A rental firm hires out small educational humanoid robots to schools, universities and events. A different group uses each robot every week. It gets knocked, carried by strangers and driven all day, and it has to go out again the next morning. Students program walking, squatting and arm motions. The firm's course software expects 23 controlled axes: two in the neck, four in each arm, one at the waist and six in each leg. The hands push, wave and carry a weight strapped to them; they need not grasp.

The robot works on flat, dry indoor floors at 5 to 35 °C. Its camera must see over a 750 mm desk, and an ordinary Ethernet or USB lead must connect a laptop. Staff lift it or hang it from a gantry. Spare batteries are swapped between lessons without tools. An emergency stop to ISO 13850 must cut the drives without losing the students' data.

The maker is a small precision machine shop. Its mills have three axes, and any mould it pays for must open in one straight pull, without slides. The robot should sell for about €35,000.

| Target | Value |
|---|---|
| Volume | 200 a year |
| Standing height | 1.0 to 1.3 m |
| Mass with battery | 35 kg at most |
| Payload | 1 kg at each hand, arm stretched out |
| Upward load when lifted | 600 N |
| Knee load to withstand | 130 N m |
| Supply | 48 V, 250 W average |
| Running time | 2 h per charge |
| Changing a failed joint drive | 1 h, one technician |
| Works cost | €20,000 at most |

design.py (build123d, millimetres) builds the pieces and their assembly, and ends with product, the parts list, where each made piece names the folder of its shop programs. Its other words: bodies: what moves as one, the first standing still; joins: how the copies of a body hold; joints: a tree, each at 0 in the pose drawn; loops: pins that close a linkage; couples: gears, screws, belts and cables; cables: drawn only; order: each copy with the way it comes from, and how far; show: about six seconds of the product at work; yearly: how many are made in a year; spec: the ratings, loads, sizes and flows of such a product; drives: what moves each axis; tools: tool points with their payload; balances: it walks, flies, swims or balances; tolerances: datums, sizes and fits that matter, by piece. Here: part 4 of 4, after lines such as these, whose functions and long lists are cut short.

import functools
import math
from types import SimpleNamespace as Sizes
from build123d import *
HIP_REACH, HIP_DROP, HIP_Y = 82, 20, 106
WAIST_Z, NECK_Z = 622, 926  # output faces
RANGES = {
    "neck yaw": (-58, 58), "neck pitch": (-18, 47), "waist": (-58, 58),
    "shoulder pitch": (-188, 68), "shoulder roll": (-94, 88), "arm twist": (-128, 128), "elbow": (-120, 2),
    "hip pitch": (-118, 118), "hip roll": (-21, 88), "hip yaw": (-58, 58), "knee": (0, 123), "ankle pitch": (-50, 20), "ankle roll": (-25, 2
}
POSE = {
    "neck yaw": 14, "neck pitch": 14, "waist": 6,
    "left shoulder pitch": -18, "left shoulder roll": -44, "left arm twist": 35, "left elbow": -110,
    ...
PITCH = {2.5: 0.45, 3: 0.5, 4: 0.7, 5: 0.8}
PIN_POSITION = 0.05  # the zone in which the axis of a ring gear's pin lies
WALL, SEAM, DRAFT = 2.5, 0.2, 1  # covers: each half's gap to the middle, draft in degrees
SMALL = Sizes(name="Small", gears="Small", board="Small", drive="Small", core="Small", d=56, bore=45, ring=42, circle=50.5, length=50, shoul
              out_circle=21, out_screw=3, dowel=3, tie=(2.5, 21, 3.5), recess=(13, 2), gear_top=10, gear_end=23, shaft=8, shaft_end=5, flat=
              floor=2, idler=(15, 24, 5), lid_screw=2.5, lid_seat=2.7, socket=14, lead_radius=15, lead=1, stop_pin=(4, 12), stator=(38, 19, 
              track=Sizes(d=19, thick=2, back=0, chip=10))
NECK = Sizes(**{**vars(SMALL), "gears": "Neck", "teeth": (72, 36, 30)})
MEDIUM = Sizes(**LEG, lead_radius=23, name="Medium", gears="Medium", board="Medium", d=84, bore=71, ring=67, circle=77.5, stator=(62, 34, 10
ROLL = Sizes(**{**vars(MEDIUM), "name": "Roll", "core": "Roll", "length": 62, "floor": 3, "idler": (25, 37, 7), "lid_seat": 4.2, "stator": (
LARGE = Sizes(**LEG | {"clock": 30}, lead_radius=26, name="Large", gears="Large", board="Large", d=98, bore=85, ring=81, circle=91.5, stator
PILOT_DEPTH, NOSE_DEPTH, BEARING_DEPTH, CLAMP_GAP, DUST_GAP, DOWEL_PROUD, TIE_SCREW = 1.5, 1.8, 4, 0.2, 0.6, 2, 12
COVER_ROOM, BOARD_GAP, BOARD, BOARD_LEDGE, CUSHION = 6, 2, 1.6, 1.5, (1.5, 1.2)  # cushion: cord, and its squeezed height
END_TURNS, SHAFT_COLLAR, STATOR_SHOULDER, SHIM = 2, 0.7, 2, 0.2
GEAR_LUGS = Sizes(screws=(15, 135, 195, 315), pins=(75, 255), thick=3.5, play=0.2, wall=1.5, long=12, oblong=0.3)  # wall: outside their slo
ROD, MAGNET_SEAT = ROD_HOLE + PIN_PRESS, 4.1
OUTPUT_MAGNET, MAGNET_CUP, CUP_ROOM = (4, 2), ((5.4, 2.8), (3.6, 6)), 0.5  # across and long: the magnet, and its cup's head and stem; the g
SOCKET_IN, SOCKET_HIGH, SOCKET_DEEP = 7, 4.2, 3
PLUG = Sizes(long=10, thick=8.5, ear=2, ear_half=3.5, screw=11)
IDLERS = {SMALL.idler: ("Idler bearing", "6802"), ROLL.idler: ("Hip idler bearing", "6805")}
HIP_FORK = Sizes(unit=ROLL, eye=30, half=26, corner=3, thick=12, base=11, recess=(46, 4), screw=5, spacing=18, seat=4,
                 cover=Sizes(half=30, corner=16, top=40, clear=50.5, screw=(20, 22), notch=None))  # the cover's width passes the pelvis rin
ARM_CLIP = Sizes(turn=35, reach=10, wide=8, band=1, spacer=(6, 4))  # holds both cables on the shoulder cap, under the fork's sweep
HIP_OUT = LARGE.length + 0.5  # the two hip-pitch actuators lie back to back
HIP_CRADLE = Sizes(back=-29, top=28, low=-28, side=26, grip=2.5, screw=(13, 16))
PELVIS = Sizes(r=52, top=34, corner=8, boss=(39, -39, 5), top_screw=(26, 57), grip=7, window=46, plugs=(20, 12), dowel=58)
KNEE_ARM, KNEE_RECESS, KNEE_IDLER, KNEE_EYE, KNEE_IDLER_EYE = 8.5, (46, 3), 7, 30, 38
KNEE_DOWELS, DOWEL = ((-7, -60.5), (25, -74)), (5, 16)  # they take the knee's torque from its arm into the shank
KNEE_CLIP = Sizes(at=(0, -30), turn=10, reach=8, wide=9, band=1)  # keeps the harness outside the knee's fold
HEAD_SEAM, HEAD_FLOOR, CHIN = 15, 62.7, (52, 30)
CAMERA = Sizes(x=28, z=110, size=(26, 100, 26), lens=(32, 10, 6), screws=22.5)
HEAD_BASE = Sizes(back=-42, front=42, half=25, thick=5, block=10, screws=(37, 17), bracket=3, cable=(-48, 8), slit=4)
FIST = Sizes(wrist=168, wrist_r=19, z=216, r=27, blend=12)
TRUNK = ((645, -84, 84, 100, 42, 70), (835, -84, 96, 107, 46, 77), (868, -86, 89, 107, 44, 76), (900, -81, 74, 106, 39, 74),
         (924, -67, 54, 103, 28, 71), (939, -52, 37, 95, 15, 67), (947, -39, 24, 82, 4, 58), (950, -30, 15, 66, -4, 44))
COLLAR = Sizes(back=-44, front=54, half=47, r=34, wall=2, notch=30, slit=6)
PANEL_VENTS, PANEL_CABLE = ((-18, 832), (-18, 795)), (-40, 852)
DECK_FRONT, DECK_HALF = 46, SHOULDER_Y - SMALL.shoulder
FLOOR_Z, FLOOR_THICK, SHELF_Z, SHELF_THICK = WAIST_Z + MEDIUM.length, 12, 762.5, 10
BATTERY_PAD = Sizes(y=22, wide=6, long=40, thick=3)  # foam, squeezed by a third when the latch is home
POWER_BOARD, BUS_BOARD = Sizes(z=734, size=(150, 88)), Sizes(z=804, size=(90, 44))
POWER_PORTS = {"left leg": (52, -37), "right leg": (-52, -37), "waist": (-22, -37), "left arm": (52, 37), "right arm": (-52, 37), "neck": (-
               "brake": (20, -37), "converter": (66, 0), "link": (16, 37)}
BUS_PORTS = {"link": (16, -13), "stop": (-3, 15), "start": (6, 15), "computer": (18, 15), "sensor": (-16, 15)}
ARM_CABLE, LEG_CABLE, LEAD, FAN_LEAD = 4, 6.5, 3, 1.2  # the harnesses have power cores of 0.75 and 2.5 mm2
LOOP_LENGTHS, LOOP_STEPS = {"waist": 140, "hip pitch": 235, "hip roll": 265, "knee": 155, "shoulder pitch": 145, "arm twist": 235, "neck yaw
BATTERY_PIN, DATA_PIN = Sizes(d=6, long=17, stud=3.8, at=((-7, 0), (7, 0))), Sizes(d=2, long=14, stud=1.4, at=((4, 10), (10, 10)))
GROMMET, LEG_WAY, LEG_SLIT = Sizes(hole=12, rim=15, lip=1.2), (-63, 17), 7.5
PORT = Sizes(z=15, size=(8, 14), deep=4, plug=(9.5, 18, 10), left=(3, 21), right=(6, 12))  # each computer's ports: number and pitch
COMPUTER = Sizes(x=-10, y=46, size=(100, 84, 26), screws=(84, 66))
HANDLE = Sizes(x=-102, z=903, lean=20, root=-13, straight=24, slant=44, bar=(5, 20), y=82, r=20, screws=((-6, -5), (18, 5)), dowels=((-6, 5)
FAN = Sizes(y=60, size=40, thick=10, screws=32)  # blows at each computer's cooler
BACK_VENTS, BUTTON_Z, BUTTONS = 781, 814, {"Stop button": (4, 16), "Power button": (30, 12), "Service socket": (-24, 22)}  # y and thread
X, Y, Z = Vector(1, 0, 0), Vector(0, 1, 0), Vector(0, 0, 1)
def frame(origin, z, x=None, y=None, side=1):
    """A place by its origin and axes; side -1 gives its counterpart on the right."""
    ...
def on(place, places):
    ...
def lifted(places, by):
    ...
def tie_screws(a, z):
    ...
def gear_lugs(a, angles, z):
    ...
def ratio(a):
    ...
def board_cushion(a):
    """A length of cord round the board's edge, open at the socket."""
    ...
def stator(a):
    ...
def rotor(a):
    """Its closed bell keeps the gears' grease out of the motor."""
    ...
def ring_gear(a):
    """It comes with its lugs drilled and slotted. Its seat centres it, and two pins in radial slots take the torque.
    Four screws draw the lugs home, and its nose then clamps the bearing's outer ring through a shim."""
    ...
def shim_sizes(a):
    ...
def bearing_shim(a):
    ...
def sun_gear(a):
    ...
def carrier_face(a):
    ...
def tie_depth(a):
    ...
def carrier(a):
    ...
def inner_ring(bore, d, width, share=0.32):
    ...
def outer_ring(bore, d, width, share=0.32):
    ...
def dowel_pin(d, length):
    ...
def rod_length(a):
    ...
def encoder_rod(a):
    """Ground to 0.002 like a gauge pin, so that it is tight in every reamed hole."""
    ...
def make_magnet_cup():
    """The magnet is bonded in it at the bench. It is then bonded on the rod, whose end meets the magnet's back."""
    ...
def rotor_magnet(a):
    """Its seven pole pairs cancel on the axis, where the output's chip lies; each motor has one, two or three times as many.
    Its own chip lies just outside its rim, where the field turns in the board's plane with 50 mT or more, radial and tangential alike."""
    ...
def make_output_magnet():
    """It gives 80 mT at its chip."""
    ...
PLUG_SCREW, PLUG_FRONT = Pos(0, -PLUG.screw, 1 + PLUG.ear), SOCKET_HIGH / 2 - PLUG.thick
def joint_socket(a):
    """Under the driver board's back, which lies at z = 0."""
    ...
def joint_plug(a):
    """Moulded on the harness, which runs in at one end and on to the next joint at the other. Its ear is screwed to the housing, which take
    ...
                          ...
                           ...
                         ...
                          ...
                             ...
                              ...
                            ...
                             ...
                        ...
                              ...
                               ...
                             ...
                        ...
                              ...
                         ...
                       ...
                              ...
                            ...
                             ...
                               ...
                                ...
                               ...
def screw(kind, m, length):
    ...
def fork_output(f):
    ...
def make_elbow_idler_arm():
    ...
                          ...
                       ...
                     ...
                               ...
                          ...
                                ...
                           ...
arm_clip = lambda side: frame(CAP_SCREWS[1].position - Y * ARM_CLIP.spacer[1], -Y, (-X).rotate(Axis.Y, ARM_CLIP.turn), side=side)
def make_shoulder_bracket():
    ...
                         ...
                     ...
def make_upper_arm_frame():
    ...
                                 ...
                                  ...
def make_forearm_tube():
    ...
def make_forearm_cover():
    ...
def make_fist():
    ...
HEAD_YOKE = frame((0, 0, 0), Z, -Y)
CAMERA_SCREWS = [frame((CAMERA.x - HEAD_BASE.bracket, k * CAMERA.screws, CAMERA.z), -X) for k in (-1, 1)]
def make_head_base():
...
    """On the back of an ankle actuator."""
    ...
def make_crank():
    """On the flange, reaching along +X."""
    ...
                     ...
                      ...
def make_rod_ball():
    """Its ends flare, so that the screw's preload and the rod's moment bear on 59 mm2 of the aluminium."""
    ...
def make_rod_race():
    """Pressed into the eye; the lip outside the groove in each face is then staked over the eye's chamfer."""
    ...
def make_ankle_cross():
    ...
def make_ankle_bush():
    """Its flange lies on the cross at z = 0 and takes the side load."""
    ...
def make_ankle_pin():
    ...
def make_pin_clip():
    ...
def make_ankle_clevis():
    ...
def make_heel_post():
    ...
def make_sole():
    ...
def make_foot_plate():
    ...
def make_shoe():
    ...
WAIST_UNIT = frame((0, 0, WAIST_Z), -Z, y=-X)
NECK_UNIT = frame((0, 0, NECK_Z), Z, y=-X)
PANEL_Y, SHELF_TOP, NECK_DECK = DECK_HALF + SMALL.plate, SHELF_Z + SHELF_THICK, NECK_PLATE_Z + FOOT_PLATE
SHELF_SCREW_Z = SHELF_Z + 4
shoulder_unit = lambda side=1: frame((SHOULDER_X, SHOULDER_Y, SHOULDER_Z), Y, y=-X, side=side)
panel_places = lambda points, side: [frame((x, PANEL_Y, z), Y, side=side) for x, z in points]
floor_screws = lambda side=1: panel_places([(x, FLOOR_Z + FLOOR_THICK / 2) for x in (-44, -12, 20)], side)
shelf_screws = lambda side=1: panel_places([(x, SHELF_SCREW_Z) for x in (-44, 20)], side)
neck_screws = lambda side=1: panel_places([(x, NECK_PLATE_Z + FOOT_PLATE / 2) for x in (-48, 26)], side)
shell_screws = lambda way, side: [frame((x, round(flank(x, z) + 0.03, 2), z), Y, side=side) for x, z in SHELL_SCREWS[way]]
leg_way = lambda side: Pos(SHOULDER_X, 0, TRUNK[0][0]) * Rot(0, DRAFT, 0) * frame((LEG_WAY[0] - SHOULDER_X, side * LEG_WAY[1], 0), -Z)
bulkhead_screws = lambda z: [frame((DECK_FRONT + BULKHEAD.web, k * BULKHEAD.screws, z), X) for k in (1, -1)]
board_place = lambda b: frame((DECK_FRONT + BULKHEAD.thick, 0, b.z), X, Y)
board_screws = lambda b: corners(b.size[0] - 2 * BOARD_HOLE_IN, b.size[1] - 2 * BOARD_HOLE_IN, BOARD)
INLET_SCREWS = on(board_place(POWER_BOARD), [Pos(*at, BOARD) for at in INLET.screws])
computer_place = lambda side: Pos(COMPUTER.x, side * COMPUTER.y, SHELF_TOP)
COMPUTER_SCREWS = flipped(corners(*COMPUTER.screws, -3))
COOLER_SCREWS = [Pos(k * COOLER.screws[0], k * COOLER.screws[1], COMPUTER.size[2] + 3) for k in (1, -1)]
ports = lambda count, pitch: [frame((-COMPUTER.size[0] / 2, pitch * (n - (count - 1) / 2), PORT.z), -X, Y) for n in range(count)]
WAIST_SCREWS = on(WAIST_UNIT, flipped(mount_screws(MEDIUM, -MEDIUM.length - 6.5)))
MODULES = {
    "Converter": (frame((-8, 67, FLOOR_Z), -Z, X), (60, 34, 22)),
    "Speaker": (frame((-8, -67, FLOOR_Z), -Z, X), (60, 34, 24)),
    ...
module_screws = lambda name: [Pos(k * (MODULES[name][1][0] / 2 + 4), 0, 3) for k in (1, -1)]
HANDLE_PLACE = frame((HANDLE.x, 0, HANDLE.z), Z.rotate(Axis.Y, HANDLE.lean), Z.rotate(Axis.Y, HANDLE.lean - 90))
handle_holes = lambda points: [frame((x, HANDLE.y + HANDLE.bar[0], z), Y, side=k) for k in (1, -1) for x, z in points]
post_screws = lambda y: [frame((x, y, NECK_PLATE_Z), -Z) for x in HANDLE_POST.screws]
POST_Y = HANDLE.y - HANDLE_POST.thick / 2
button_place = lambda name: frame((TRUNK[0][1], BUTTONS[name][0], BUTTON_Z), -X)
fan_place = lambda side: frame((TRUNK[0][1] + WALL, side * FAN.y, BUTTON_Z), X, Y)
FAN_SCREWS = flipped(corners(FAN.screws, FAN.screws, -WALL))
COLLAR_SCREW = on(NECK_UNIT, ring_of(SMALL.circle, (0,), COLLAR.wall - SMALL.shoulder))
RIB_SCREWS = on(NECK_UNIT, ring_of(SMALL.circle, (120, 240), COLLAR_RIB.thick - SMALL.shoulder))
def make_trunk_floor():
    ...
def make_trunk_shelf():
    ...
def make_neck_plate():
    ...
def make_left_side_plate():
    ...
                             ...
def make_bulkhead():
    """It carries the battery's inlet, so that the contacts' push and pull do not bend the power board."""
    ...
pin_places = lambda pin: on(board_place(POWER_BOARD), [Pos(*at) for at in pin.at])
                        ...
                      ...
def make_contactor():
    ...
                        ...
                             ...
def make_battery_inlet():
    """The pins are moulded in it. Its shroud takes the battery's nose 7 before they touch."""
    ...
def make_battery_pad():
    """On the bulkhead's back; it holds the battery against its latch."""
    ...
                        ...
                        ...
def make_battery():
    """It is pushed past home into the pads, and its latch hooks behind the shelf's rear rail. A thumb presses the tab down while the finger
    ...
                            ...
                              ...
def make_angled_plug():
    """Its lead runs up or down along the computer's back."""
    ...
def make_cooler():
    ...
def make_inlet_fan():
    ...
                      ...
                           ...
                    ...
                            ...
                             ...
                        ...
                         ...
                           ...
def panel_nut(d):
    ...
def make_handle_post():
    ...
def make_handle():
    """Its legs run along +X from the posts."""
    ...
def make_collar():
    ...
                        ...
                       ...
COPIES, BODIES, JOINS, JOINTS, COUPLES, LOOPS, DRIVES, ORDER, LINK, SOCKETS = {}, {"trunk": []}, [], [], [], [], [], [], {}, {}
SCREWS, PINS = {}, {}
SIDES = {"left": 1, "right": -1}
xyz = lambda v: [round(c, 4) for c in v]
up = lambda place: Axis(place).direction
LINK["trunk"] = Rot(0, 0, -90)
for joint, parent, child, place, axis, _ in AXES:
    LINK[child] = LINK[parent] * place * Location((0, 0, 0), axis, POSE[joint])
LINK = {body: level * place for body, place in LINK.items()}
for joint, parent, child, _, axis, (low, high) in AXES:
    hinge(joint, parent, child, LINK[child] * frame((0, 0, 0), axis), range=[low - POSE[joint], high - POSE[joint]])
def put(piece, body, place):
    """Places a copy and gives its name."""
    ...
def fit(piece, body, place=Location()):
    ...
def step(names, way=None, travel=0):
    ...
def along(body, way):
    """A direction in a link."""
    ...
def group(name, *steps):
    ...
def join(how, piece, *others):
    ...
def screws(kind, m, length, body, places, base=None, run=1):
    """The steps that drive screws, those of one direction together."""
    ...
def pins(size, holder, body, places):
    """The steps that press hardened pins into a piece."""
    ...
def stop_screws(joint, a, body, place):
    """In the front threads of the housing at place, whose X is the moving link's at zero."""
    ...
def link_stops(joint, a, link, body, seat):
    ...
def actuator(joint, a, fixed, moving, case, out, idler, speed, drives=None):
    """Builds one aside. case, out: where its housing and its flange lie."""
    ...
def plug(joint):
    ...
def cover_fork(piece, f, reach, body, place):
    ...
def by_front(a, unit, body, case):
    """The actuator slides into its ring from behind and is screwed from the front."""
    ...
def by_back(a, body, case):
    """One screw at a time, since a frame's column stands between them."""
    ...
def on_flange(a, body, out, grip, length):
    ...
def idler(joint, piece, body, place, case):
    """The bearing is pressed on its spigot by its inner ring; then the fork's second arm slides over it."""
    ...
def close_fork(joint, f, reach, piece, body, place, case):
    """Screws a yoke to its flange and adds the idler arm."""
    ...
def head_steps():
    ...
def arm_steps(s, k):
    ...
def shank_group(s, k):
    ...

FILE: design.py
def leg_steps(s, k):
    hip, yoke_body, thigh, shank, hand = f"{s} hip", f"{s} hip fork", f"{s} thigh", f"{s} shank", s.capitalize()
    turn = Rot(0, 0, 180 * (k < 0))
    pitch, roll = LINK["pelvis"] * frame((0, HIP_OUT, 0), Y, y=-X, side=k), LINK[hip] * roll_unit(k)
    yaw, knee, fork = LINK[thigh] * yaw_unit(k), LINK[thigh] * knee_unit(k), LINK[yoke_body] * frame((0, 0, 0), -Z, X)
    seat = fork * frame((0, 0, HIP_REACH), -Z, X)
    pitch_unit = actuator(f"{s} hip pitch", LARGE, "pelvis", hip, pitch, LINK[hip] * hip_flange(k), False, 715)
    roll_axle = actuator(f"{s} hip roll", ROLL, hip, yoke_body, roll, fork * fork_output(HIP_FORK), True, 625)
    yaw_axle = actuator(f"{s} hip yaw", MEDIUM, thigh, yoke_body, yaw, seat, True, 625)
    knee_axle = actuator(f"{s} knee", LARGE, thigh, shank, knee, LINK[shank] * knee_flange(k), True, 670)
    side = group(f"{s} pelvis side", step(fit("Pelvis ring", "pelvis", turn)), *by_front(LARGE, pitch_unit, "pelvis", pitch))
    link, clip = put("Hip yoke", yoke_body, fork), LINK[shank] * knee_clip(k)
    leg = group(f"{s} leg", step(yaw_axle), step(fit(f"{hand} thigh frame", thigh), -up(yaw), 15), *by_back(MEDIUM, thigh, yaw), *by_front(LARGE, knee_axle, thigh, knee), *plug(f"{s} knee"),
                *stop_screws("hip yaw", MEDIUM, thigh, LINK[thigh]),
                step(fit("Thigh front cover", thigh), along(thigh, X), 70), step(fit("Thigh back cover", thigh), along(thigh, -X), 70), *screws("Button", 3, 8, thigh, THIGH_COVER_SCREWS), *plug(f"{s} hip yaw"),
                step(group(yoke_body, step(link), *link_stops("hip yaw", MEDIUM, link, yoke_body, seat)), up(yaw), 15), *on_flange(MEDIUM, yoke_body, seat, HIP_FORK.base, 20),
                *cover_fork("Hip fork cover", HIP_FORK, HIP_REACH, yoke_body, fork),
                step(shank_group(s, k), up(knee), 90), *on_flange(LARGE, shank, LINK[shank] * knee_flange(k), KNEE_ARM - PILOT_DEPTH - KNEE_RECESS[1], 12),
                *idler(f"{s} knee", f"{hand} knee idler arm", shank, LINK[shank], knee), *screws("Button", 4, 12, shank, knee_idler_screws(k)),
                step(put("Cable clip", shank, clip), up(clip), 10), *screws("Button", 3, 8, shank, [Pos(0, 0, 2 * KNEE_CLIP.band)], clip))
    first = [*pins(DOWEL, pelvis, "pelvis", on(LINK["pelvis"] * turn, lifted([PELVIS_DOWEL], -DOWEL[1]))),
             step(side, up(pitch), 60), *screws("Button", 4, 12, "pelvis", on(turn, PELVIS_SCREWS)), *plug(f"{s} hip pitch"),
             step(fit(f"{hand} hip bracket", hip), up(pitch), 15), *on_flange(LARGE, hip, LINK[hip] * hip_flange(k), HIP_CRADLE.grip, 10),
             *by_front(ROLL, roll_axle, hip, roll), step(fit(f"{hand} hip cap", hip), -up(roll), 70), *screws("Button", 3, 6, hip, hip_cap_screws(k)), *plug(f"{s} hip roll")]
    return [*first, step(leg, up(roll), 90), *close_fork(f"{s} hip roll", HIP_FORK, HIP_REACH, "Hip idler arm", yoke_body, fork, roll)]


def module_steps(*names):
    return [s for name in names for place in [LINK["trunk"] * MODULES[name][0]] for s in (step(put(name, "trunk", place), up(place), 10), *screws("Button", 3, 8, "trunk", module_screws(name), place))]


def trunk_steps():
    """Gives the steps for the frame with all that it carries, and those for the shells."""
    t, trunk = "trunk", LINK["trunk"]
    forward, left, above = along(t, X), along(t, Y), along(t, Z)
    waist = actuator("waist", MEDIUM, t, "pelvis", trunk * WAIST_UNIT, LINK["pelvis"] * WAIST_FLANGE, True, 625)
    neck = actuator("neck yaw", NECK, t, "neck", trunk * NECK_UNIT, LINK["neck"] * HEAD_YOKE, True, 720)
    sides, computers, leads_in, grommets = {}, [], [], []
    for (s, k), name in zip(SIDES.items(), ("Motion computer", "Graphics computer")):
        case, place = trunk * shoulder_unit(k), trunk * computer_place(k)
        unit = actuator(f"{s} shoulder pitch", SMALL, t, f"{s} shoulder", case, LINK[f"{s} shoulder"], False, 1080)
        plate, bush = fit(f"{s.capitalize()} side plate", t), fit("Arm grommet", t, panel_places([PANEL_CABLE], k)[0])
        join("snap", plate, bush)
        sides[s] = group(f"{s} side", step(plate), *by_front(SMALL, unit, t, case), *plug(f"{s} shoulder pitch"))
        grommets.append(step(bush, left * k, 8))
        unit, plugs = put(name, t, place), [put("Angled plug", t, port) for port in on(place, ports(*getattr(PORT, s)))]
        join("press", unit, *plugs)
        leads_in += plugs
        computers += [step(unit, above, 10), *screws("Button", 3, 8, t, COMPUTER_SCREWS, place), step(put("Cooler", t, place), above, 10), *screws("Button", 3, 8, t, COOLER_SCREWS, place)]
    rail = fit("Trunk shelf", t)
    shelf = group("shelf", step(rail), *computers)
    holders = {y: fit("Handle post", t, Pos(0, y, 0)) for y in (POST_Y, -POST_Y)}
    posts = [s for y, post in holders.items() for s in (step(post, above, 10), *screws("Cap", 4, 16, t, post_screws(y)))]
    handle_pins = on(trunk * HANDLE_PLACE, lifted(handle_holes(HANDLE.dowels), -HANDLE.dowel[1]))
    dowelled = [s for y, post in holders.items() for s in pins(HANDLE.dowel, post, t, [place for place in handle_pins if up(place).dot(left) * y > 0])]
    deck = group("neck deck", step(fit("Neck plate", t)), step(neck, above, 15), *by_back(SMALL, t, trunk * NECK_UNIT), *plug("neck yaw"), *posts, *module_steps("Inertial sensor", "Microphone array"))
    power, contactor = fit("Power board", t, board_place(POWER_BOARD)), fit("Contactor", t, board_place(POWER_BOARD))
    inlet = [fit(name, t, place) for name, pin in (("Battery pin", BATTERY_PIN), ("Battery data pin", DATA_PIN)) for place in pin_places(pin)]
    join("solder", power, contactor, *inlet)
    wall, pads = fit("Bulkhead", t), [fit("Battery pad", t, frame((DECK_FRONT, k * BATTERY_PAD.y, POWER_BOARD.z), -X, Y)) for k in (1, -1)]
    join("glue", wall, *pads)
    edges = lambda k: screws("Countersunk", 4, 12, t, floor_screws(k) + shelf_screws(k) + neck_screws(k))
    frame_steps = [
        step(fit("Trunk floor", t)), step(waist, -above, 15), *screws("Button", 4, 25, t, WAIST_SCREWS), *plug("waist"), *stop_screws("waist", MEDIUM, t, trunk * frame(WAIST_UNIT.position, -Z, X)), *module_steps("Converter", "Speaker"),
        step(sides["left"], left, 20), *screws("Countersunk", 4, 12, t, floor_screws(1)), step(shelf, -left, 190), *screws("Countersunk", 4, 12, t, shelf_screws(1)),
        step(deck, -left, 190), *screws("Countersunk", 4, 12, t, neck_screws(1)), step(sides["right"], -left, 60), *edges(-1),
        step(group("bulkhead", step(wall), step(pads, -forward, 10)), forward, 15), *screws("Button", 3, 8, t, bulkhead_screws(FLOOR_Z + 5) + bulkhead_screws(SHELF_SCREW_Z)), *module_steps("Brake resistor"),
        step(group("power board", step(power), step([fit("Battery inlet", t), *inlet], -forward, 10), step(contactor, forward, 10)), forward, 30),
        *screws("Button", 3, 10, t, INLET_SCREWS), step(fit("Bus board", t, board_place(BUS_BOARD)), forward, 10),
        *screws("Button", 3, 8, t, [p for b in (POWER_BOARD, BUS_BOARD) for p in on(board_place(b), board_screws(b))]),
        step(leads_in, -forward, 10), step(fit("Collar", t), above, 40), *screws("Button", 3, 8, t, COLLAR_SCREW), *screws("Cap", 3, 16, t, RIB_SCREWS)]
    back_shell, bushes = fit("Back shell", t), [fit("Leg grommet", t, leg_way(k)) for k in (1, -1)]
    join("snap", back_shell, *bushes)
    buttons = []
    for name, (_, d) in BUTTONS.items():
        buttons += [step(fit(name, t, button_place(name)), -forward, 30), step(fit(f"Panel nut M{d}", t, button_place(name) * Pos(0, 0, -WALL - 3)), forward, 25)]
    for k in (1, -1):
        buttons += [step(fit("Inlet fan", t, fan_place(k)), forward, 90), *screws("Button", 3, 8, t, on(fan_place(k), FAN_SCREWS))]
    shell_places = lambda way: shell_screws(way, 1) + shell_screws(way, -1)
    battery = fit("Battery", t)
    join("snap", rail, battery)
    # The harnesses are laid into their slits and notches, and the split grommets closed round them. The back shell's leads are plugged in from the front, before the chest goes on.
    shell_steps = [
        *grommets, step(group("back shell", step(back_shell), *buttons), -forward, 130), *screws("Button", 3, 8, t, shell_places(-1)), step(bushes, -above, 6),
        step(fit("Chest shell", t), forward, 110), *screws("Button", 3, 8, t, shell_places(1)),
        step(fit("Handle", t, HANDLE_PLACE), up(trunk * HANDLE_PLACE * frame((0, 0, 0), X)), 45), *dowelled, *screws("Button", 4, 12, t, on(HANDLE_PLACE, handle_holes(HANDLE.screws))),
        step(battery, -forward, 145)]
    return frame_steps, shell_steps


frame_steps, shell_steps = trunk_steps()
pelvis, waist_seat = fit("Pelvis", "pelvis"), LINK["pelvis"] * WAIST_FLANGE
MAIN = [*frame_steps, step(group("pelvis", step(pelvis), *link_stops("waist", MEDIUM, pelvis, "pelvis", waist_seat)), along("pelvis", -Z), 15),
        *on_flange(MEDIUM, "pelvis", waist_seat, PELVIS.grip, 16), *head_steps()]
for s, k in SIDES.items():
    MAIN += leg_steps(s, k)
for s, k in SIDES.items():
    MAIN += arm_steps(s, k)
MAIN += shell_steps

# ================================================================ cables
# Rails: 48 V, 60 A from the battery through two 30 A blade fuses side by side on the power board. The power button closes the switch of the converter's branch (fuse 7.5 A).
# The drives hang behind the contactor, each branch on its own fuse: legs 30 A each, arms 10 A each, waist 10 A, neck 5 A, brake 10 A. The drivers share out their branch's current,
# so a joint gives its peak torque up to about half its top speed. Above 56.4 V a chopper on the power board burns braking energy in the brake resistor.
# The stop button lies in the contactor's coil circuit (12 V, 0.17 A, made on the power board) and leaves the computers running. The bus board reads it, and closes the contactor
# only on a new command and after precharge; it also reads the voltage on both sides of the contactor, so that a welded contact is seen.
# 19 V, 8 A from the converter feeds both computers, and these give 12 V to the fans and 5 V over USB to the bus board, camera, microphones and speaker.
# The bus board gives the inertial sensor 5 V and has three CAN lines, led through the power board: left leg to left arm, right leg to right arm, and waist to neck with the battery's data pins.
# One harness of two power cores and a CAN pair runs from plug to plug down each limb. In each joint the driver board takes the motor's three leads,
# makes 12 V and 3.3 V for itself, and carries the chips of both encoders.
# The last plug of each harness ends its CAN line with 120 ohm; it is listed with the other plugs
# The camera's lead keeps its spare length in the head. The joints have no brakes: after a stop the robot sinks down.
CABLES = []


def via(body, *points, side=1):
    """Points in a link of the left side, or their counterparts on the right."""
    i, k = (side, 1) if body.endswith("upper arm") else (1, side)
    return [(body, (LINK[body] * Pos(i * x, k * y, z)).position) for x, y, z in points]


trunk_way = functools.partial(via, "trunk")


def port(board, at):
    """On a board's front."""
    return trunk_way((board_place(board) * Pos(*at, BOARD)).position)


def computer_port(s, n, way):
    """The upper (way 1) or lower end of a plug in a computer's back."""
    _, long, high = PORT.plug
    return trunk_way((computer_place(SIDES[s]) * ports(*getattr(PORT, s))[n] * Pos(0, 0, high / 2)).position + Z * way * long / 2)


def outlet(joint, face, end=0, side=1, aside=0):
    """Where a cable leaves a joint's plug, toward one end of it (1 or -1)."""
    s, y, z = SOCKETS[joint], (PLUG_FRONT + SOCKET_HIGH / 2) / 2 + aside, (PLUG.long + 1) / 2
    x = side * end * s.kind.socket / 2
    return [(s.body, (s.mouth * Pos({"top": (x / 2, y, PLUG.long), "end": (x, y, z), "rear": (0, SOCKET_HIGH / 2, z)}[face])).position)]


def shoulder_run(s, lane):
    """Both cables leave the shoulder-roll plug side by side toward the trunk, and run along the cap through its clip; lane 1 is the one at the back."""
    c, body, k, aside = ARM_CLIP, f"{s} shoulder", SIDES[s], lane * ARM_CABLE / 2
    clip, way = LINK[body] * arm_clip(k), lambda x, y: (body, (clip * Pos(c.reach + x, k * y, ARM_CABLE + c.band)).position)
    bend = lambda angle: way(14 - (14 - aside) * math.cos(math.radians(angle)), c.wide / 2 + (14 - aside) * math.sin(math.radians(angle)))
    return [*outlet(f"{s} shoulder roll", "end", -1, k, aside), *via(body, (-17.8 - aside, -31.3, 35), side=k), way(aside, -c.wide / 2), way(aside, c.wide / 2), bend(27), bend(54)]


def loop(joint, start, leave, arrive, end, side=1):
    """The points from start to end, with a loop of the joint's free length between the two. leave, arrive: the ways in which it stands out from them."""
    (first, a), (second, b) = start[-1], end[0]
    out, back = (via(body, way, side=side)[0][1] - LINK[body].position for body, way in ((first, leave), (second, arrive)))
    low, high = 0, LOOP_LENGTHS[joint]
    for _ in range(16):
        reach = (low + high) / 2
        curve = Edge.make_bezier(a, a + out * reach, b + back * reach, b)
        low, high = (reach, high) if curve.length < LOOP_LENGTHS[joint] else (low, reach)
    return [*start, *[((first, second)[2 * n > LOOP_STEPS], curve @ (n / LOOP_STEPS)) for n in range(1, LOOP_STEPS)], *end]


def cable(d, *legs):
    points = [point for leg in legs for point in leg]
    runs = [(b[1] - a[1]).normalized() for a, b in zip(points, points[1:])]
    CABLES.append({"d": d, "finish": "black rubber", "through": [[body, xyz(p), xyz((a + b).normalized())] for (body, p), a, b in zip(points, runs[:1] + runs, runs + runs[-1:])]})


for s, k in SIDES.items():
    way, trunk, swing = functools.partial(via, side=k), functools.partial(trunk_way, side=k), functools.partial(loop, side=k)
    tip = lambda joint, face, end=0: outlet(f"{s} {joint}", face, end, k)
    cable(ARM_CABLE, port(POWER_BOARD, POWER_PORTS[f"{s} arm"]), trunk((70, 52, 780), (68, 50, 822), (42, 45, 846), (-16, 43, 851), (-52, 43, 854), (-66, 43, 860), (-71, 44, 872), (-67, 47, 884), (-55, 53, 890)), tip("shoulder pitch", "top", 1))
    cable(ARM_CABLE, tip("shoulder pitch", "top", -1), trunk((-56, 55, 896), (-69, 53, 888), (-72, 51, 872), (-67, 55, 859), (-55, 66, 853), (-44, 78, 852)),
          swing("shoulder pitch", trunk(*[(PANEL_CABLE[0], y, PANEL_CABLE[1]) for y in (DECK_HALF - 2, PANEL_Y + 2)]), (-3, 6, -1), (-8, 1, 1), shoulder_run(s, -1)[::-1]))
    cable(ARM_CABLE, swing("arm twist", shoulder_run(s, 1), (-8, -3, 3), (0, -8, 2), tip("arm twist", "top")))
    cable(ARM_CABLE, tip("arm twist", "rear"), way(f"{s} upper arm", (0, -28, 60), (0, -24, 76), (8, -25, 102), (11, -23, 124)), tip("elbow", "end", 1))
    cable(LEG_CABLE, port(POWER_BOARD, POWER_PORTS[f"{s} leg"]), trunk((71, 51, 689), (73, 48, 666), (53, 44, 655), (3, 46, 667), (-34, 42, 672), (-58, 24, 667)),
          swing("waist", trunk(*[(*LEG_WAY, TRUNK[0][0] + z) for z in (4, -4)]), (-4, 3, -4), (-8, 2, -1), tip("hip pitch", "top", -1)))
    cable(LEG_CABLE, swing("hip pitch", tip("hip pitch", "top", 1), (-8, 3, 0), (-7, -2, 4), tip("hip roll", "top", -1)))
    cable(LEG_CABLE, swing("hip roll", tip("hip roll", "top", 1), (-6, 3, 5), (-8, 3, 1), tip("hip yaw", "top")))
    cable(LEG_CABLE, tip("hip yaw", "rear"), tip("knee", "top", -1))
    clip = [(f"{s} shank", (LINK[f"{s} shank"] * knee_clip(k) * Pos(KNEE_CLIP.reach, k * y * KNEE_CLIP.wide / 2, LEG_CABLE / 2 + KNEE_CLIP.band)).position) for y in (1, -1)]
    cable(LEG_CABLE, swing("knee", tip("knee", "top", 1), (-2, 4, 3), (1, 2, 8), clip), way(f"{s} shank", (-17, 41, -51), (-39, 38, -68), (-58, 32, -94), (-69, 26, -130)), tip("lower crank", "top", 1))
    cable(LEG_CABLE, tip("lower crank", "top", -1), way(f"{s} shank", (-70, 4, -164), (-70, -10, -145), (-68, -17, -122)), tip("upper crank", "top", 1))
cable(ARM_CABLE, port(POWER_BOARD, POWER_PORTS["waist"]), trunk_way((72, -24, 690), (73, -33, 664), (50, -38, 653), (0, -46, 654), (-30, -37, 658), (-45, -22, 671)), outlet("waist", "end", 1))
cable(ARM_CABLE, port(POWER_BOARD, POWER_PORTS["neck"]), trunk_way((70, -26, 780), (68, -30, 824), (43, -21, 849), (-17, 22, 851), (-52, 35, 854), (-66, 36, 860), (-71, 36, 872), (-65, 36, 884), (-49, 33, 885), (-36, 22, 882)), outlet("neck yaw", "end", 1))
collar_way = lambda y: trunk_way(*[(COLLAR.back + 8.5, y, NECK_Z - z) for z in (10, 4)])
cable(ARM_CABLE, outlet("neck yaw", "top", -1), trunk_way((-40, -3, 890), (-41, 2, 904)), loop("neck yaw", collar_way(3), (2, 4, 4), (-3, 3, -1), outlet("neck pitch", "top", -1)))
cable(LEAD, computer_port("right", 5, 1), trunk_way((-65, -9, 815), (-68, -22, 846), (-71, -28, 872), (-64, -24, 889), (-47, -11, 900)), collar_way(-3), via("neck", (-43, -3, 20)),
      via("head", (-52, 0, 15), *[(HEAD_BASE.cable[0], 0, HEAD_FLOOR + z) for z in (-6, 8)], (-42, 0, 120), (-16, 0, 142), (4, 0, 115), (CAMERA.x - 9, 0, CAMERA.z - 10), (CAMERA.x, 0, CAMERA.z - 10)))
cable(ARM_CABLE, port(POWER_BOARD, POWER_PORTS["converter"]), trunk_way((70, 66, 726), (68, 68, 685), (48, 67, 667), (22, 67, 666)))
cable(LEAD, port(POWER_BOARD, POWER_PORTS["brake"]), trunk_way((68, 20, 693), (72, 19, 680), (65, 18, 668)))
cable(ARM_CABLE, trunk_way((-38, 72, 668), (-57, 76, 669), (-69, 81, 690), (-68, 80, 752), (-66, 72, 768)), computer_port("left", 2, -1))
cable(ARM_CABLE, trunk_way((-38, 62, 668), (-60, 56, 668), (-75, 30, 672), (-75, -50, 672), (-72, -78, 694), (-70, -79, 752), (-67, -70, 769)), computer_port("right", 1, -1))
cable(LEAD, trunk_way((-38, -72, 668), (-57, -80, 668), (-67, -87, 688), (-66, -86, 756)), computer_port("right", 0, -1))
cable(LEAD, computer_port("left", 0, -1), trunk_way((-66, 16, 769), (-66, -19, 769)), computer_port("right", 4, -1))
button = lambda name: trunk_way((button_place(name) * Pos(0, 0, -24)).position)
cable(LEAD, button("Service socket"), trunk_way((-54, -28, 826), (-44, -34, 838), (-34, -50, 842), (-44, -66, 842), (-58, -59, 838), (-62, -44, 818)), computer_port("right", 3, 1))  # with a loop for service
cable(LEAD, trunk_way((38, -14, 892), (20, -34, 888), (-20, -36, 890), (-50, -35, 888), (-66, -35, 883), (-72, -35, 868), (-71, -45, 840), (-67, -52, 814)), computer_port("right", 2, 1))
cable(ARM_CABLE, port(POWER_BOARD, POWER_PORTS["link"]), trunk_way((64, 16, 774), (67, 16, 781), (64, 16, 788)), port(BUS_BOARD, BUS_PORTS["link"]))
cable(LEAD, trunk_way((-52, 13, 883), (-56, 22, 883), (-65, 28, 880), (-71, 29, 871), (-66, 28, 860), (-52, 23, 856), (-20, 9, 854), (43, -15, 843), (57, -16, 839), (62, -16, 829)), port(BUS_BOARD, BUS_PORTS["sensor"]))
cable(LEAD, button("Stop button"), trunk_way((-30, -3, 818), (25, -3, 835), (53, -3, 840), (61, -3, 830)), port(BUS_BOARD, BUS_PORTS["stop"]))
cable(LEAD, button("Power button"), trunk_way((-54, 18, 818), (-40, 6, 822), (20, 5, 836), (53, 6, 840), (61, 6, 830)), port(BUS_BOARD, BUS_PORTS["start"]))
cable(LEAD, computer_port("left", 1, 1), trunk_way((-62, 42, 822), (-48, 28, 840), (0, 19, 840), (54, 18, 840), (61, 18, 830)), port(BUS_BOARD, BUS_PORTS["computer"]))
for k in SIDES.values():  # the fans' headers lie on the computers' tops, near the front
    for d in (-FAN_LEAD, FAN_LEAD):
        header = lambda y: (35, y + d, SHELF_TOP + COMPUTER.size[2])
        cable(FAN_LEAD, trunk_way((20, 46 + d, 828), (30, 46 + d, 825), (35, 46 + d, 812), header(46), side=k))
        cable(FAN_LEAD, trunk_way((TRUNK[0][1] + WALL + FAN.thick, 78, 812 + d), (-62, 83, 812 + d), (-45, 86, 812 + d), (20, 86, 812 + d), (33, 80 + d, 809 + d), header(76), side=k))


def copies(piece, shape):
    return [place * shape for place in COPIES[piece]]


if __name__ == "__main__":
    assembly = Compound(children=[
        *copies("Small housing", make_small_housing()),  # Small housing
        *copies("Small stator hub", make_small_stator_hub()),  # Small stator hub
        *copies("Small idler cover", make_small_idler_cover()),  # Small idler cover
        *copies("Medium housing", make_medium_housing()),  # Medium housing
        *copies("Medium stator hub", make_medium_stator_hub()),  # Medium stator hub
        *copies("Medium idler cover", make_medium_idler_cover()),  # Medium idler cover
        *copies("Roll housing", make_roll_housing()),  # Roll housing
        *copies("Roll stator hub", make_roll_stator_hub()),  # Roll stator hub
        *copies("Roll idler cover", make_roll_idler_cover()),  # Roll idler cover
        *copies("Large housing", make_large_housing()),  # Large housing
        *copies("Large stator hub", make_large_stator_hub()),  # Large stator hub
        *copies("Large idler cover", make_large_idler_cover()),  # Large idler cover
        *copies("Small cover", make_small_cover()),  # Small cover
        *copies("Large cover", make_large_cover()),  # Large cover
        *copies("Forearm tube", make_forearm_tube()),  # Forearm tube
        *copies("Head base", make_head_base()),  # Head base
        *copies("Handle", make_handle()),  # Handle
        *copies("Small flange", make_small_flange()),  # Small flange
        *copies("Leg flange", make_leg_flange()),  # Leg flange
        *copies("Shoulder bracket", make_shoulder_bracket()),  # Shoulder bracket
        *copies("Shoulder yoke", make_shoulder_yoke()),  # Shoulder yoke
        *copies("Shoulder idler arm", make_shoulder_idler_arm()),  # Shoulder idler arm
        *copies("Upper arm frame", make_upper_arm_frame()),  # Upper arm frame
        *copies("Elbow yoke", make_elbow_yoke()),  # Elbow yoke
        *copies("Elbow idler arm", make_elbow_idler_arm()),  # Elbow idler arm
        *copies("Pelvis", make_pelvis()),  # Pelvis
        *copies("Pelvis ring", make_pelvis_ring()),  # Pelvis ring
        *copies("Hip yoke", make_hip_yoke()),  # Hip yoke
        *copies("Hip idler arm", make_hip_idler_arm()),  # Hip idler arm
        *copies("Left hip bracket", make_left_hip_bracket()),  # Left hip bracket
        *copies("Left thigh frame", make_left_thigh_frame()),  # Left thigh frame
        *copies("Left shank frame", make_left_shank_frame()),  # Left shank frame
        *copies("Left knee arm", make_left_knee_arm()),  # Left knee arm
        *copies("Left knee idler arm", make_left_knee_idler_arm()),  # Left knee idler arm
        *copies("Right hip bracket", make_right_hip_bracket()),  # Right hip bracket
        *copies("Right thigh frame", make_right_thigh_frame()),  # Right thigh frame
        *copies("Right shank frame", make_right_shank_frame()),  # Right shank frame
        *copies("Right knee arm", make_right_knee_arm()),  # Right knee arm
        *copies("Right knee idler arm", make_right_knee_idler_arm()),  # Right knee idler arm
        *copies("Crank", make_crank()),  # Crank
        *copies("Ankle clevis", make_ankle_clevis()),  # Ankle clevis
        *copies("Heel post", make_heel_post()),  # Heel post
        *copies("Foot plate", make_foot_plate()),  # Foot plate
        *copies("Long rod", make_long_rod()),  # Long rod
        *copies("Short rod", make_short_rod()),  # Short rod
        *copies("Left side plate", make_left_side_plate()),  # Left side plate
        *copies("Right side plate", make_right_side_plate()),  # Right side plate
        *copies("Handle post", make_handle_post()),  # Handle post
        *copies("Trunk floor", make_trunk_floor()),  # Trunk floor
        *copies("Trunk shelf", make_trunk_shelf()),  # Trunk shelf
        *copies("Bulkhead", make_bulkhead()),  # Bulkhead
        *copies("Neck plate", make_neck_plate()),  # Neck plate
        *copies("Camera bracket", make_camera_bracket()),  # Camera bracket
        *copies("Small rotor shaft", make_small_rotor_shaft()),  # Small rotor shaft
        *copies("Leg rotor shaft", make_leg_rotor_shaft()),  # Leg rotor shaft
        *copies("Roll rotor shaft", make_roll_rotor_shaft()),  # Roll rotor shaft
        *copies("Magnet cup", make_magnet_cup()),  # Magnet cup
        *copies("Ankle pin", make_ankle_pin()),  # Ankle pin
        *copies("Ankle cross", make_ankle_cross()),  # Ankle cross
        *copies("Chest shell", make_chest_shell()),  # Chest shell
        *copies("Back shell", make_back_shell()),  # Back shell
        *copies("Head shell", make_head_shell()),  # Head shell
        *copies("Face shell", make_face_shell()),  # Face shell
        *copies("Upper arm left cover", make_upper_arm_left_cover()),  # Upper arm left cover
        *copies("Upper arm right cover", make_upper_arm_right_cover()),  # Upper arm right cover
        *copies("Forearm cover", make_forearm_cover()),  # Forearm cover
        *copies("Thigh front cover", make_thigh_front_cover()),  # Thigh front cover
        *copies("Thigh back cover", make_thigh_back_cover()),  # Thigh back cover
        *copies("Shin guard", make_shin_guard()),  # Shin guard
        *copies("Shoe", make_shoe()),  # Shoe
        *copies("Shoulder cap", make_shoulder_cap()),  # Shoulder cap
        *copies("Neck cap", make_neck_cap()),  # Neck cap
        *copies("Shoulder fork cover", make_shoulder_fork_cover()),  # Shoulder fork cover
        *copies("Hip fork cover", make_hip_fork_cover()),  # Hip fork cover
        *copies("Left hip cap", make_left_hip_cap()),  # Left hip cap
        *copies("Right hip cap", make_right_hip_cap()),  # Right hip cap
        *copies("Calf cover", make_calf_cover()),  # Calf cover
        *copies("Collar", make_collar()),  # Collar
        *copies("Left ear cap", make_left_ear_cap()),  # Left ear cap
        *copies("Right ear cap", make_right_ear_cap()),  # Right ear cap
        *copies("Visor", make_visor()),  # Visor
        *copies("Fist", make_fist()),  # Fist
        *copies("Sole", make_sole()),  # Sole
        *copies("Small driver board", make_small_driver_board()),  # Small driver board
        *copies("Medium driver board", make_medium_driver_board()),  # Medium driver board
        *copies("Large driver board", make_large_driver_board()),  # Large driver board
        *copies("Power board", make_power_board()),  # Power board
        *copies("Bus board", make_bus_board()),  # Bus board
        *copies("Small stator", stator(SMALL)),  # Small stator
        *copies("Small rotor", rotor(SMALL)),  # Small rotor
        *copies("Medium stator", stator(MEDIUM)),  # Medium stator
        *copies("Medium rotor", rotor(MEDIUM)),  # Medium rotor
        *copies("Roll stator", stator(ROLL)),  # Roll stator
        *copies("Roll rotor", rotor(ROLL)),  # Roll rotor
        *copies("Large stator", stator(LARGE)),  # Large stator
        *copies("Large rotor", rotor(LARGE)),  # Large rotor
        *copies("Small socket", joint_socket(SMALL)),  # Small socket
        *copies("Small board cushion", board_cushion(SMALL)),  # Small board cushion
        *copies("Medium socket", joint_socket(MEDIUM)),  # Medium socket
        *copies("Medium board cushion", board_cushion(MEDIUM)),  # Medium board cushion
        *copies("Large socket", joint_socket(LARGE)),  # Large socket
        *copies("Large board cushion", board_cushion(LARGE)),  # Large board cushion
        *copies("Small ring gear", ring_gear(SMALL)),  # Small ring gear
        *copies("Small sun gear", sun_gear(SMALL)),  # Small sun gear
        *copies("Small planet carrier", carrier(SMALL)),  # Small planet carrier
        *copies("Neck ring gear", ring_gear(NECK)),  # Neck ring gear
        *copies("Neck sun gear", sun_gear(NECK)),  # Neck sun gear
        *copies("Neck planet carrier", carrier(NECK)),  # Neck planet carrier
        *copies("Medium ring gear", ring_gear(MEDIUM)),  # Medium ring gear
        *copies("Medium sun gear", sun_gear(MEDIUM)),  # Medium sun gear
        *copies("Medium planet carrier", carrier(MEDIUM)),  # Medium planet carrier
        *copies("Large ring gear", ring_gear(LARGE)),  # Large ring gear
        *copies("Large sun gear", sun_gear(LARGE)),  # Large sun gear
        *copies("Large planet carrier", carrier(LARGE)),  # Large planet carrier
        *copies("Small output bearing inner ring", inner_ring(*SMALL.bearing, 0.45)),  # Small output bearing inner ring
        *copies("Small rotor bearing inner ring", inner_ring(*SMALL.rotor_bearing)),  # Small rotor bearing inner ring

        *copies("Small output bearing outer ring", outer_ring(*SMALL.bearing, 0.45)),  # Small output bearing outer ring
        *copies("Small rotor bearing outer ring", outer_ring(*SMALL.rotor_bearing)),  # Small rotor bearing outer ring
        *copies("Small gear pin", dowel_pin(SMALL.dowel, GEAR_LUGS.long)),  # Small gear pin
        *copies("Small bearing shim", bearing_shim(SMALL)),  # Small bearing shim
        *copies("Small plug", joint_plug(SMALL)),  # Small plug
        *copies("Leg output bearing inner ring", inner_ring(*LARGE.bearing, 0.45)),  # Leg output bearing inner ring
        *copies("Leg rotor bearing inner ring", inner_ring(*LARGE.rotor_bearing)),  # Leg rotor bearing inner ring
        *copies("Leg output bearing outer ring", outer_ring(*LARGE.bearing, 0.45)),  # Leg output bearing outer ring
        *copies("Leg rotor bearing outer ring", outer_ring(*LARGE.rotor_bearing)),  # Leg rotor bearing outer ring
        *copies("Leg gear pin", dowel_pin(LARGE.dowel, GEAR_LUGS.long)),  # Leg gear pin
        *copies("Leg bearing shim", bearing_shim(LARGE)),  # Leg bearing shim
        *copies("Leg plug", joint_plug(LARGE)),  # Leg plug
        *copies("Small encoder rod", encoder_rod(SMALL)),  # Small encoder rod
        *copies("Small rotor magnet", rotor_magnet(SMALL)),  # Small rotor magnet
        *copies("Leg encoder rod", encoder_rod(LARGE)),  # Leg encoder rod
        *copies("Leg rotor magnet", rotor_magnet(LARGE)),  # Leg rotor magnet
        *copies("Roll encoder rod", encoder_rod(ROLL)),  # Roll encoder rod
        *copies("Roll rotor magnet", rotor_magnet(ROLL)),  # Roll rotor magnet
        *copies("Idler bearing inner ring", inner_ring(*SMALL.idler)),  # Idler bearing inner ring
        *copies("Idler bearing outer ring", outer_ring(*SMALL.idler)),  # Idler bearing outer ring
        *copies("Hip idler bearing inner ring", inner_ring(*ROLL.idler)),  # Hip idler bearing inner ring
        *copies("Hip idler bearing outer ring", outer_ring(*ROLL.idler)),  # Hip idler bearing outer ring
        *copies("Output magnet", make_output_magnet()),  # Output magnet
        *copies("Cable clip", make_cable_clip()),  # Cable clip
        *copies("Arm cable clip", make_arm_cable_clip()),  # Arm cable clip
        *copies("Clip spacer", make_clip_spacer()),  # Clip spacer
        *copies("Rod end ball", make_rod_ball()),  # Rod end ball
        *copies("Rod end race", make_rod_race()),  # Rod end race
        *copies("Ankle bush", make_ankle_bush()),  # Ankle bush
        *copies("Pin clip", make_pin_clip()),  # Pin clip
        *copies("Battery", make_battery()),  # Battery
        *copies("Battery pin", make_battery_pin()),  # Battery pin
        *copies("Battery data pin", make_battery_data_pin()),  # Battery data pin
        *copies("Battery inlet", make_battery_inlet()),  # Battery inlet
        *copies("Battery pad", make_battery_pad()),  # Battery pad
        *copies("Contactor", make_contactor()),  # Contactor
        *copies("Brake resistor", make_brake_resistor()),  # Brake resistor
        *copies("Angled plug", make_angled_plug()),  # Angled plug
        *copies("Arm grommet", make_arm_grommet()),  # Arm grommet
        *copies("Leg grommet", make_leg_grommet()),  # Leg grommet
        *copies("Motion computer", make_motion_computer()),  # Motion computer
        *copies("Graphics computer", make_graphics_computer()),  # Graphics computer
        *copies("Cooler", make_cooler()),  # Cooler
        *copies("Inlet fan", make_inlet_fan()),  # Inlet fan
        *copies("Converter", make_converter()),  # Converter
        *copies("Speaker", make_speaker()),  # Speaker
        *copies("Inertial sensor", make_inertial_sensor()),  # Inertial sensor
        *copies("Microphone array", make_microphone_array()),  # Microphone array
        *copies("Depth camera", make_depth_camera()),  # Depth camera
        *copies("Stop button", make_stop_button()),  # Stop button
        *copies("Power button", make_power_button()),  # Power button
        *copies("Service socket", make_service_socket()),  # Service socket
        *copies("Panel nut M12", panel_nut(12)),  # Panel nut M12
        *copies("Panel nut M16", panel_nut(16)),  # Panel nut M16
        *copies("Panel nut M22", panel_nut(22)),  # Panel nut M22
        *copies("Dowel pin 4x12", dowel_pin(4, 12)),  # Dowel pin 4x12
        *copies("Dowel pin 5x16", dowel_pin(5, 16)),  # Dowel pin 5x16
        *copies("Dowel pin 6x16", dowel_pin(6, 16)),  # Dowel pin 6x16
        *copies("Button screw M3x10", screw("Button", 3, 10)),  # Button screw M3x10
        *copies("Button screw M3x12", screw("Button", 3, 12)),  # Button screw M3x12
        *copies("Button screw M3x25", screw("Button", 3, 25)),  # Button screw M3x25
        *copies("Button screw M3x6", screw("Button", 3, 6)),  # Button screw M3x6
        *copies("Button screw M3x8", screw("Button", 3, 8)),  # Button screw M3x8
        *copies("Button screw M4x12", screw("Button", 4, 12)),  # Button screw M4x12
        *copies("Button screw M4x25", screw("Button", 4, 25)),  # Button screw M4x25
        *copies("Button screw M5x10", screw("Button", 5, 10)),  # Button screw M5x10
        *copies("Button screw M5x12", screw("Button", 5, 12)),  # Button screw M5x12
        *copies("Button screw M5x16", screw("Button", 5, 16)),  # Button screw M5x16
        *copies("Button screw M5x20", screw("Button", 5, 20)),  # Button screw M5x20
        *copies("Cap screw M2.5x12", screw("Cap", 2.5, 12)),  # Cap screw M2.5x12
        *copies("Cap screw M3x12", screw("Cap", 3, 12)),  # Cap screw M3x12
        *copies("Cap screw M3x16", screw("Cap", 3, 16)),  # Cap screw M3x16
        *copies("Cap screw M3x25", screw("Cap", 3, 25)),  # Cap screw M3x25
        *copies("Cap screw M3x6", screw("Cap", 3, 6)),  # Cap screw M3x6
        *copies("Cap screw M4x12", screw("Cap", 4, 12)),  # Cap screw M4x12
        *copies("Cap screw M4x16", screw("Cap", 4, 16)),  # Cap screw M4x16
        *copies("Cap screw M4x25", screw("Cap", 4, 25)),  # Cap screw M4x25
        *copies("Cap screw M4x8", screw("Cap", 4, 8)),  # Cap screw M4x8
        *copies("Countersunk screw M3x20", screw("Countersunk", 3, 20)),  # Countersunk screw M3x20
        *copies("Countersunk screw M4x12", screw("Countersunk", 4, 12)),  # Countersunk screw M4x12
        *copies("Countersunk screw M5x16", screw("Countersunk", 5, 16)),  # Countersunk screw M5x16
    ])

BLACK, GRAPHITE, SILVER = "#15181c anodised aluminium", "#20252b paint", "#d5d9de paint"
MADE = {
    ("aluminium 6061-T6", BLACK): [f"{a} {name}" for a in ("Small", "Medium", "Roll", "Large") for name in ("housing", "stator hub", "idler cover")] + ["Small cover", "Large cover", "Forearm tube", "Head base", "Handle"],
    ("aluminium 7075-T6", BLACK): [
        "Small flange", "Leg flange", "Shoulder bracket", "Shoulder yoke", "Shoulder idler arm", "Upper arm frame", "Elbow yoke", "Elbow idler arm", "Pelvis", "Pelvis ring", "Hip yoke", "Hip idler arm",
        *[f"{hand} {name}" for hand in ("Left", "Right") for name in ("hip bracket", "thigh frame", "shank frame", "knee arm", "knee idler arm")], "Crank", "Ankle clevis", "Heel post", "Foot plate"],
    ("aluminium 7075-T6", "#e0602c anodised aluminium"): ["Long rod", "Short rod"],
    ("aluminium 6061-T6", SILVER): ["Left side plate", "Right side plate", "Handle post"],
    ("aluminium 6061-T6", "aluminium"): ["Trunk floor", "Trunk shelf", "Bulkhead"],
    ("aluminium 7075-T6", "aluminium"): ["Neck plate"],
    ("aluminium 5052-H32", BLACK): ["Camera bracket"],
    ("stainless steel 303", "stainless steel"): ["Small rotor shaft", "Leg rotor shaft", "Roll rotor shaft", "Magnet cup", "Ankle pin"],
    ("alloy steel 42CrMo4", "blackened steel"): ["Ankle cross"],
    ("PC-ABS", SILVER): ["Chest shell", "Back shell"],
    ("PC-ABS", GRAPHITE): ["Head shell", "Face shell", "Upper arm left cover", "Upper arm right cover", "Forearm cover", "Thigh front cover", "Thigh back cover", "Shin guard", "Shoe"],
    ("PA12", GRAPHITE): ["Shoulder cap", "Neck cap", "Shoulder fork cover", "Hip fork cover", "Left hip cap", "Right hip cap", "Calf cover", "Collar", "Left ear cap", "Right ear cap"],
    ("resin", "#050608 plastic"): ["Visor"],
    ("rubber", "black rubber"): ["Fist", "Sole"],
    ("FR4", "green plastic"): ["Small driver board", "Medium driver board", "Large driver board", "Power board", "Bus board"],
}


def bought(name, material, finish, grams, threads=(), m=3, depth=0):
    """threads: the mouths of its tapped holes."""
    holes = [{"male": False, "d": m, "pitch": PITCH[m], "from": xyz(p.position), "to": xyz((p * Pos(0, 0, -depth)).position)} for p in threads]
    return {"bought": name, "material": material, "finish": finish, "grams": grams, **({"threads": holes} if holes else {})}


def fine_thread(male, d, z0, z1):
    return {"threads": [{"male": male, "d": d, "pitch": 1, "from": [0, 0, z0], "to": [0, 0, z1]}]}


PIECES = {name: {"folder": name.lower().replace(" ", "_"), "material": material, "finish": finish} for (material, finish), names in MADE.items() for name in names}
PIECES |= {name: {"bought": f"{dict(Cap='ISO4762', Button='ISO7380', Countersunk='ISO10642')[kind]} M{m}x{length}", "finish": "blackened steel"} for name, (kind, m, length) in SCREWS.items()}
PIECES |= {name: bought(f"hardened dowel pin ISO 8734 {d} x {length}", "steel", "steel", round(d * d * length * 0.006, 1)) for name, (d, length) in PINS.items()}
for a, grams in ((SMALL, (52, 30)), (MEDIUM, (135, 75)), (ROLL, (205, 105)), (LARGE, (250, 125))):
    motor = f"frameless outer-rotor motor {a.stator[0]} x {a.stator[2]}, 48 V, {a.torque[0]} N m rated, {a.torque[1]} N m peak"
    PIECES[f"{a.name} stator"], PIECES[f"{a.name} rotor"] = bought(motor, "copper", "copper", grams[0]), bought(motor, "steel", "steel", grams[1])
for a in (SMALL, MEDIUM, LARGE):
    PIECES[f"{a.board} socket"] = bought(f"keyed socket 2+2, power and CAN, 60 V {15 if a is SMALL else 30} A, {a.socket} wide", "PA6", "black plastic", 2)
    PIECES[f"{a.board} board cushion"] = bought(f"silicone sponge cord {CUSHION[0]}, cut to length", "silicone", "black rubber", 0.2)
for a, grams in ((SMALL, (40, 1.3, 36)), (NECK, (40, 7.5, 36)), (MEDIUM, (103, 2.8, 105)), (LARGE, (138, 5.8, 150))):
    reducer = f"hardened and ground two-stage planetary reducer set {ratio(a):g}:1, module {a.module}, ring {a.ring} across with four drilled and two slotted lugs"
    for name, mass in zip(("ring gear", "sun gear"), grams):
        PIECES[f"{a.gears} {name}"] = bought(reducer, "steel", "steel", mass)
    PIECES[f"{a.gears} planet carrier"] = bought(reducer, "steel", "steel", grams[2], tie_screws(a, carrier_face(a)), a.tie[0], tie_depth(a))
for a, grams, name in ((SMALL, (8, 14), "688"), (LARGE, (28, 52), "6800")):
    for ring, mass in zip(("inner", "outer"), grams):
        PIECES[f"{a.drive} output bearing {ring} ring"] = bought("sealed crossed roller bearing {} x {} x {}".format(*a.bearing), "steel", "steel", mass)
        PIECES[f"{a.drive} rotor bearing {ring} ring"] = {"bought": f"BEARING {name}"}
    PIECES[f"{a.drive} gear pin"] = {"bought": f"ISO2338 {a.dowel}x{GEAR_LUGS.long}"}
    PIECES[f"{a.drive} bearing shim"] = bought("shim ring {:g} x {:g} x {}, picked in steps of 0.02".format(*shim_sizes(a), SHIM), "steel", "steel", round(a.bearing[1] * 0.009, 1))
    PIECES[f"{a.drive} plug"] = bought(f"overmoulded keyed pass-through plug 2+2 with screw ear, power and CAN, 60 V {15 if a is SMALL else 30} A", "PA6", "black plastic", 3)
for a in (SMALL, LARGE, ROLL):
    PIECES[f"{a.core} encoder rod"] = bought(f"ground stainless pin {ROD:g} x {rod_length(a):g}", "stainless steel", "stainless steel", 1)
    PIECES[f"{a.core} rotor magnet"] = bought(f"sintered NdFeB encoder ring {a.track.d} x {a.track.thick}, 1.2 T, with 7 pole pairs on its face, on a sleeve of bore {a.shaft}", "steel", "nickel", 4 if a is SMALL else 14)
PIECES |= {f"{name} {ring} ring": {"bought": f"BEARING {number}"} for name, number in IDLERS.values() for ring in ("inner", "outer")}
rod_end = "high-angle spherical plain bearing 5 x 17 x 14 with a grooved race for staking, tilts 37 degrees"
battery_inlet = "shrouded battery inlet 2+2 with two screw ears, bullet contacts of 6 mm for 80 A and 2 mm for data"
computer_threads = lifted(COMPUTER_SCREWS + COOLER_SCREWS, -3)
PIECES |= {
    "Output magnet": bought("diametric encoder magnet {} x {}".format(*OUTPUT_MAGNET), "steel", "nickel", 0.2),
    "Cable clip": bought(f"P-clip for a cable of {LEG_CABLE}", "PA6", "black plastic", 1),
    "Arm cable clip": bought(f"P-clip for a bundle of {2 * ARM_CABLE}", "PA6", "black plastic", 1),
    "Clip spacer": bought("plain spacer for M3, {} across and {} long".format(*ARM_CLIP.spacer), "aluminium", BLACK, 0.2),
    "Rod end ball": bought(rod_end, "steel", "steel", 7),
    "Rod end race": bought(rod_end, "steel", "steel", 4) | {"set": True},
    "Ankle bush": bought("PTFE-lined flanged bush 8 x 10 x 5.5", "bronze", "bronze", 2),
    "Pin clip": {"bought": "DIN6799 6"},
    "Battery": bought("hard-cased lithium-ion battery pack 13S3P 48 V 10.5 Ah, 60 A, with thumb latch, floating sockets, protection circuit, thermistor and CAN", "ABS", "#b9bec4 plastic", 2700),
    "Battery pin": bought(battery_inlet, "brass", "gold", 4),
    "Battery data pin": bought(battery_inlet, "brass", "gold", 0.5),
    "Battery inlet": bought(battery_inlet, "PA6-GF30", "black plastic", 12),
    "Battery pad": bought(f"self-adhesive foam strip {BATTERY_PAD.wide} x {BATTERY_PAD.thick}, cut to length", "foam", "black rubber", 0.1),
    "Contactor": bought("DC power relay for a circuit board, 60 V 80 A, normally open, coil 12 V 2 W", "PBT-GF30", "black plastic", 45),
    "Brake resistor": bought("aluminium-housed resistor 2.2 ohm 50 W, 250 J a pulse", "aluminium", "aluminium", 30),
    "Angled plug": bought("moulded right-angle plug on its lead", "PVC", "black plastic", 3),
    "Arm grommet": bought("split grommet 12 x 4", "rubber", "black rubber", 1),
    "Leg grommet": bought("split grommet 12 x 2.5", "rubber", "black rubber", 1),
    "Motion computer": bought("14-core embedded computer 19 V 45 W", "aluminium", "dark grey paint", 420, computer_threads, 3, 8),
    "Graphics computer": bought("embedded graphics computer 200 TOPS, 19 V 50 W", "aluminium", "dark grey paint", 480, computer_threads, 3, 8),
    "Cooler": bought("finned cooler with fan 12 V 2 W", "aluminium", "aluminium", 170),
    "Inlet fan": bought("fan 40 x 10, 12 V 1 W, with M3 inserts", "PBT-GF30", "black plastic", 16, lifted(FAN_SCREWS, -WALL), 3, FAN.thick),
    "Converter": bought("DC converter 48 V to 19 V 150 W", "aluminium", "aluminium", 130),
    "Speaker": bought("boxed speaker 4 ohm 5 W with USB amplifier", "ABS", "black plastic", 60),
    "Inertial sensor": bought("9-axis inertial sensor 5 V", "aluminium", "red paint", 15),
    "Microphone array": bought("USB microphone array 5 V", "ABS", "black plastic", 30),
    "Depth camera": bought("stereo depth camera, USB 5 V 3 W", "aluminium", "#8d949c paint", 100, lifted(CAMERA_SCREWS, -HEAD_BASE.bracket), 3, 7),
    "Stop button": bought("emergency stop switch 16 mm, normally closed, 60 V 1 A", "PA6", "red plastic", 18) | fine_thread(True, 16, 0, -10),
    "Power button": bought("latching push switch 12 mm, 60 V 1 A", "stainless steel", "stainless steel", 10) | fine_thread(True, 12, 0, -10),
    "Service socket": bought("panel socket 22 mm for an ordinary Ethernet plug", "PA6", "black plastic", 20) | fine_thread(True, 22, 0, -10),
    **{f"Panel nut M{d}": bought(f"panel nut M{d} x 1", "brass", "nickel", 2) | fine_thread(False, d, 0, 3) for d in (12, 16, 22)},
}


def housing_tolerances(a):
    """The ring gear's pins are placed from the face that its lugs lie on and the seat that centres it."""
    face, seat_wall = [(a.ring + a.bore) / 4, 0, -a.lug_face], [a.ring / 2, 0, -(a.gear_top + a.lug_face) / 2]
    return {"datums": [face, seat_wall], "features": [{"at": xyz(p.position), "position": PIN_POSITION} for p in gear_lugs(a, GEAR_LUGS.pins, -(a.shoulder + a.lug_face) / 2)]}


def limb(side, *angles):
    """An arm's four angles or a leg's six, from the trunk outward."""
    kinds = list(RANGES)[3:7] if len(angles) == 4 else list(RANGES)[7:]
    return {f"{side} {kind}": angle for kind, angle in zip(kinds, angles)}


DANCE = [
    {"neck yaw": -35, "neck pitch": -8, "waist": 25} | limb("left", -80, -70, 0, -15) | limb("right", 10, -45, 0, -110) | limb("right", -75, 15, 0, 95, -20, 8),
    {"neck yaw": 0, "neck pitch": 25, "waist": 0} | limb("left", -20, 0, -70, -90) | limb("right", -20, 0, -70, -90),
    {"neck yaw": 35, "neck pitch": -8, "waist": -25} | limb("left", 10, -45, 0, -110) | limb("right", -80, -70, 0, -15) | limb("left", -75, 15, 0, 95, -20, 8),
    {"neck yaw": 0, "neck pitch": -12, "waist": 0} | limb("left", -150, -40, 20, -30) | limb("right", -150, -40, 20, -30) | limb("right", -30, 35, 30, 45, 10, -10),
    {},
]

product = {
    "name": "Humanoid research robot, 23 axes",
    "yearly": 200,
    "pieces": PIECES,
    "bodies": BODIES,
    "joins": JOINS,
    "joints": JOINTS,
    "loops": LOOPS,
    "couples": COUPLES,
    "drives": DRIVES,
    "tools": [{"on": f"Fist-{n}", "at": xyz((LINK[f"{s} forearm"] * Pos(0, 0, FIST.z)).position), "payload_kg": 1} for n, s in enumerate(SIDES, 1)],
    "balances": True,
    "tolerances": {f"{a.name} housing": housing_tolerances(a) for a in (SMALL, MEDIUM, ROLL, LARGE)},
    "cables": CABLES,
    "order": ORDER + MAIN,
    "show": [{"move": {joint: angles.get(joint, POSE[joint]) - POSE[joint] for joint in POSE}, "seconds": 1.2} for angles in DANCE],
    "spec": {"grams": 30000, "volts": 48, "watts": 250, "run_hours": 2,
             "loads": [{"on": "Handle-1", "newtons": 600, "way": [0, 0, 1]}, {"joint": "left knee", "newton_metres": 130}]},
}
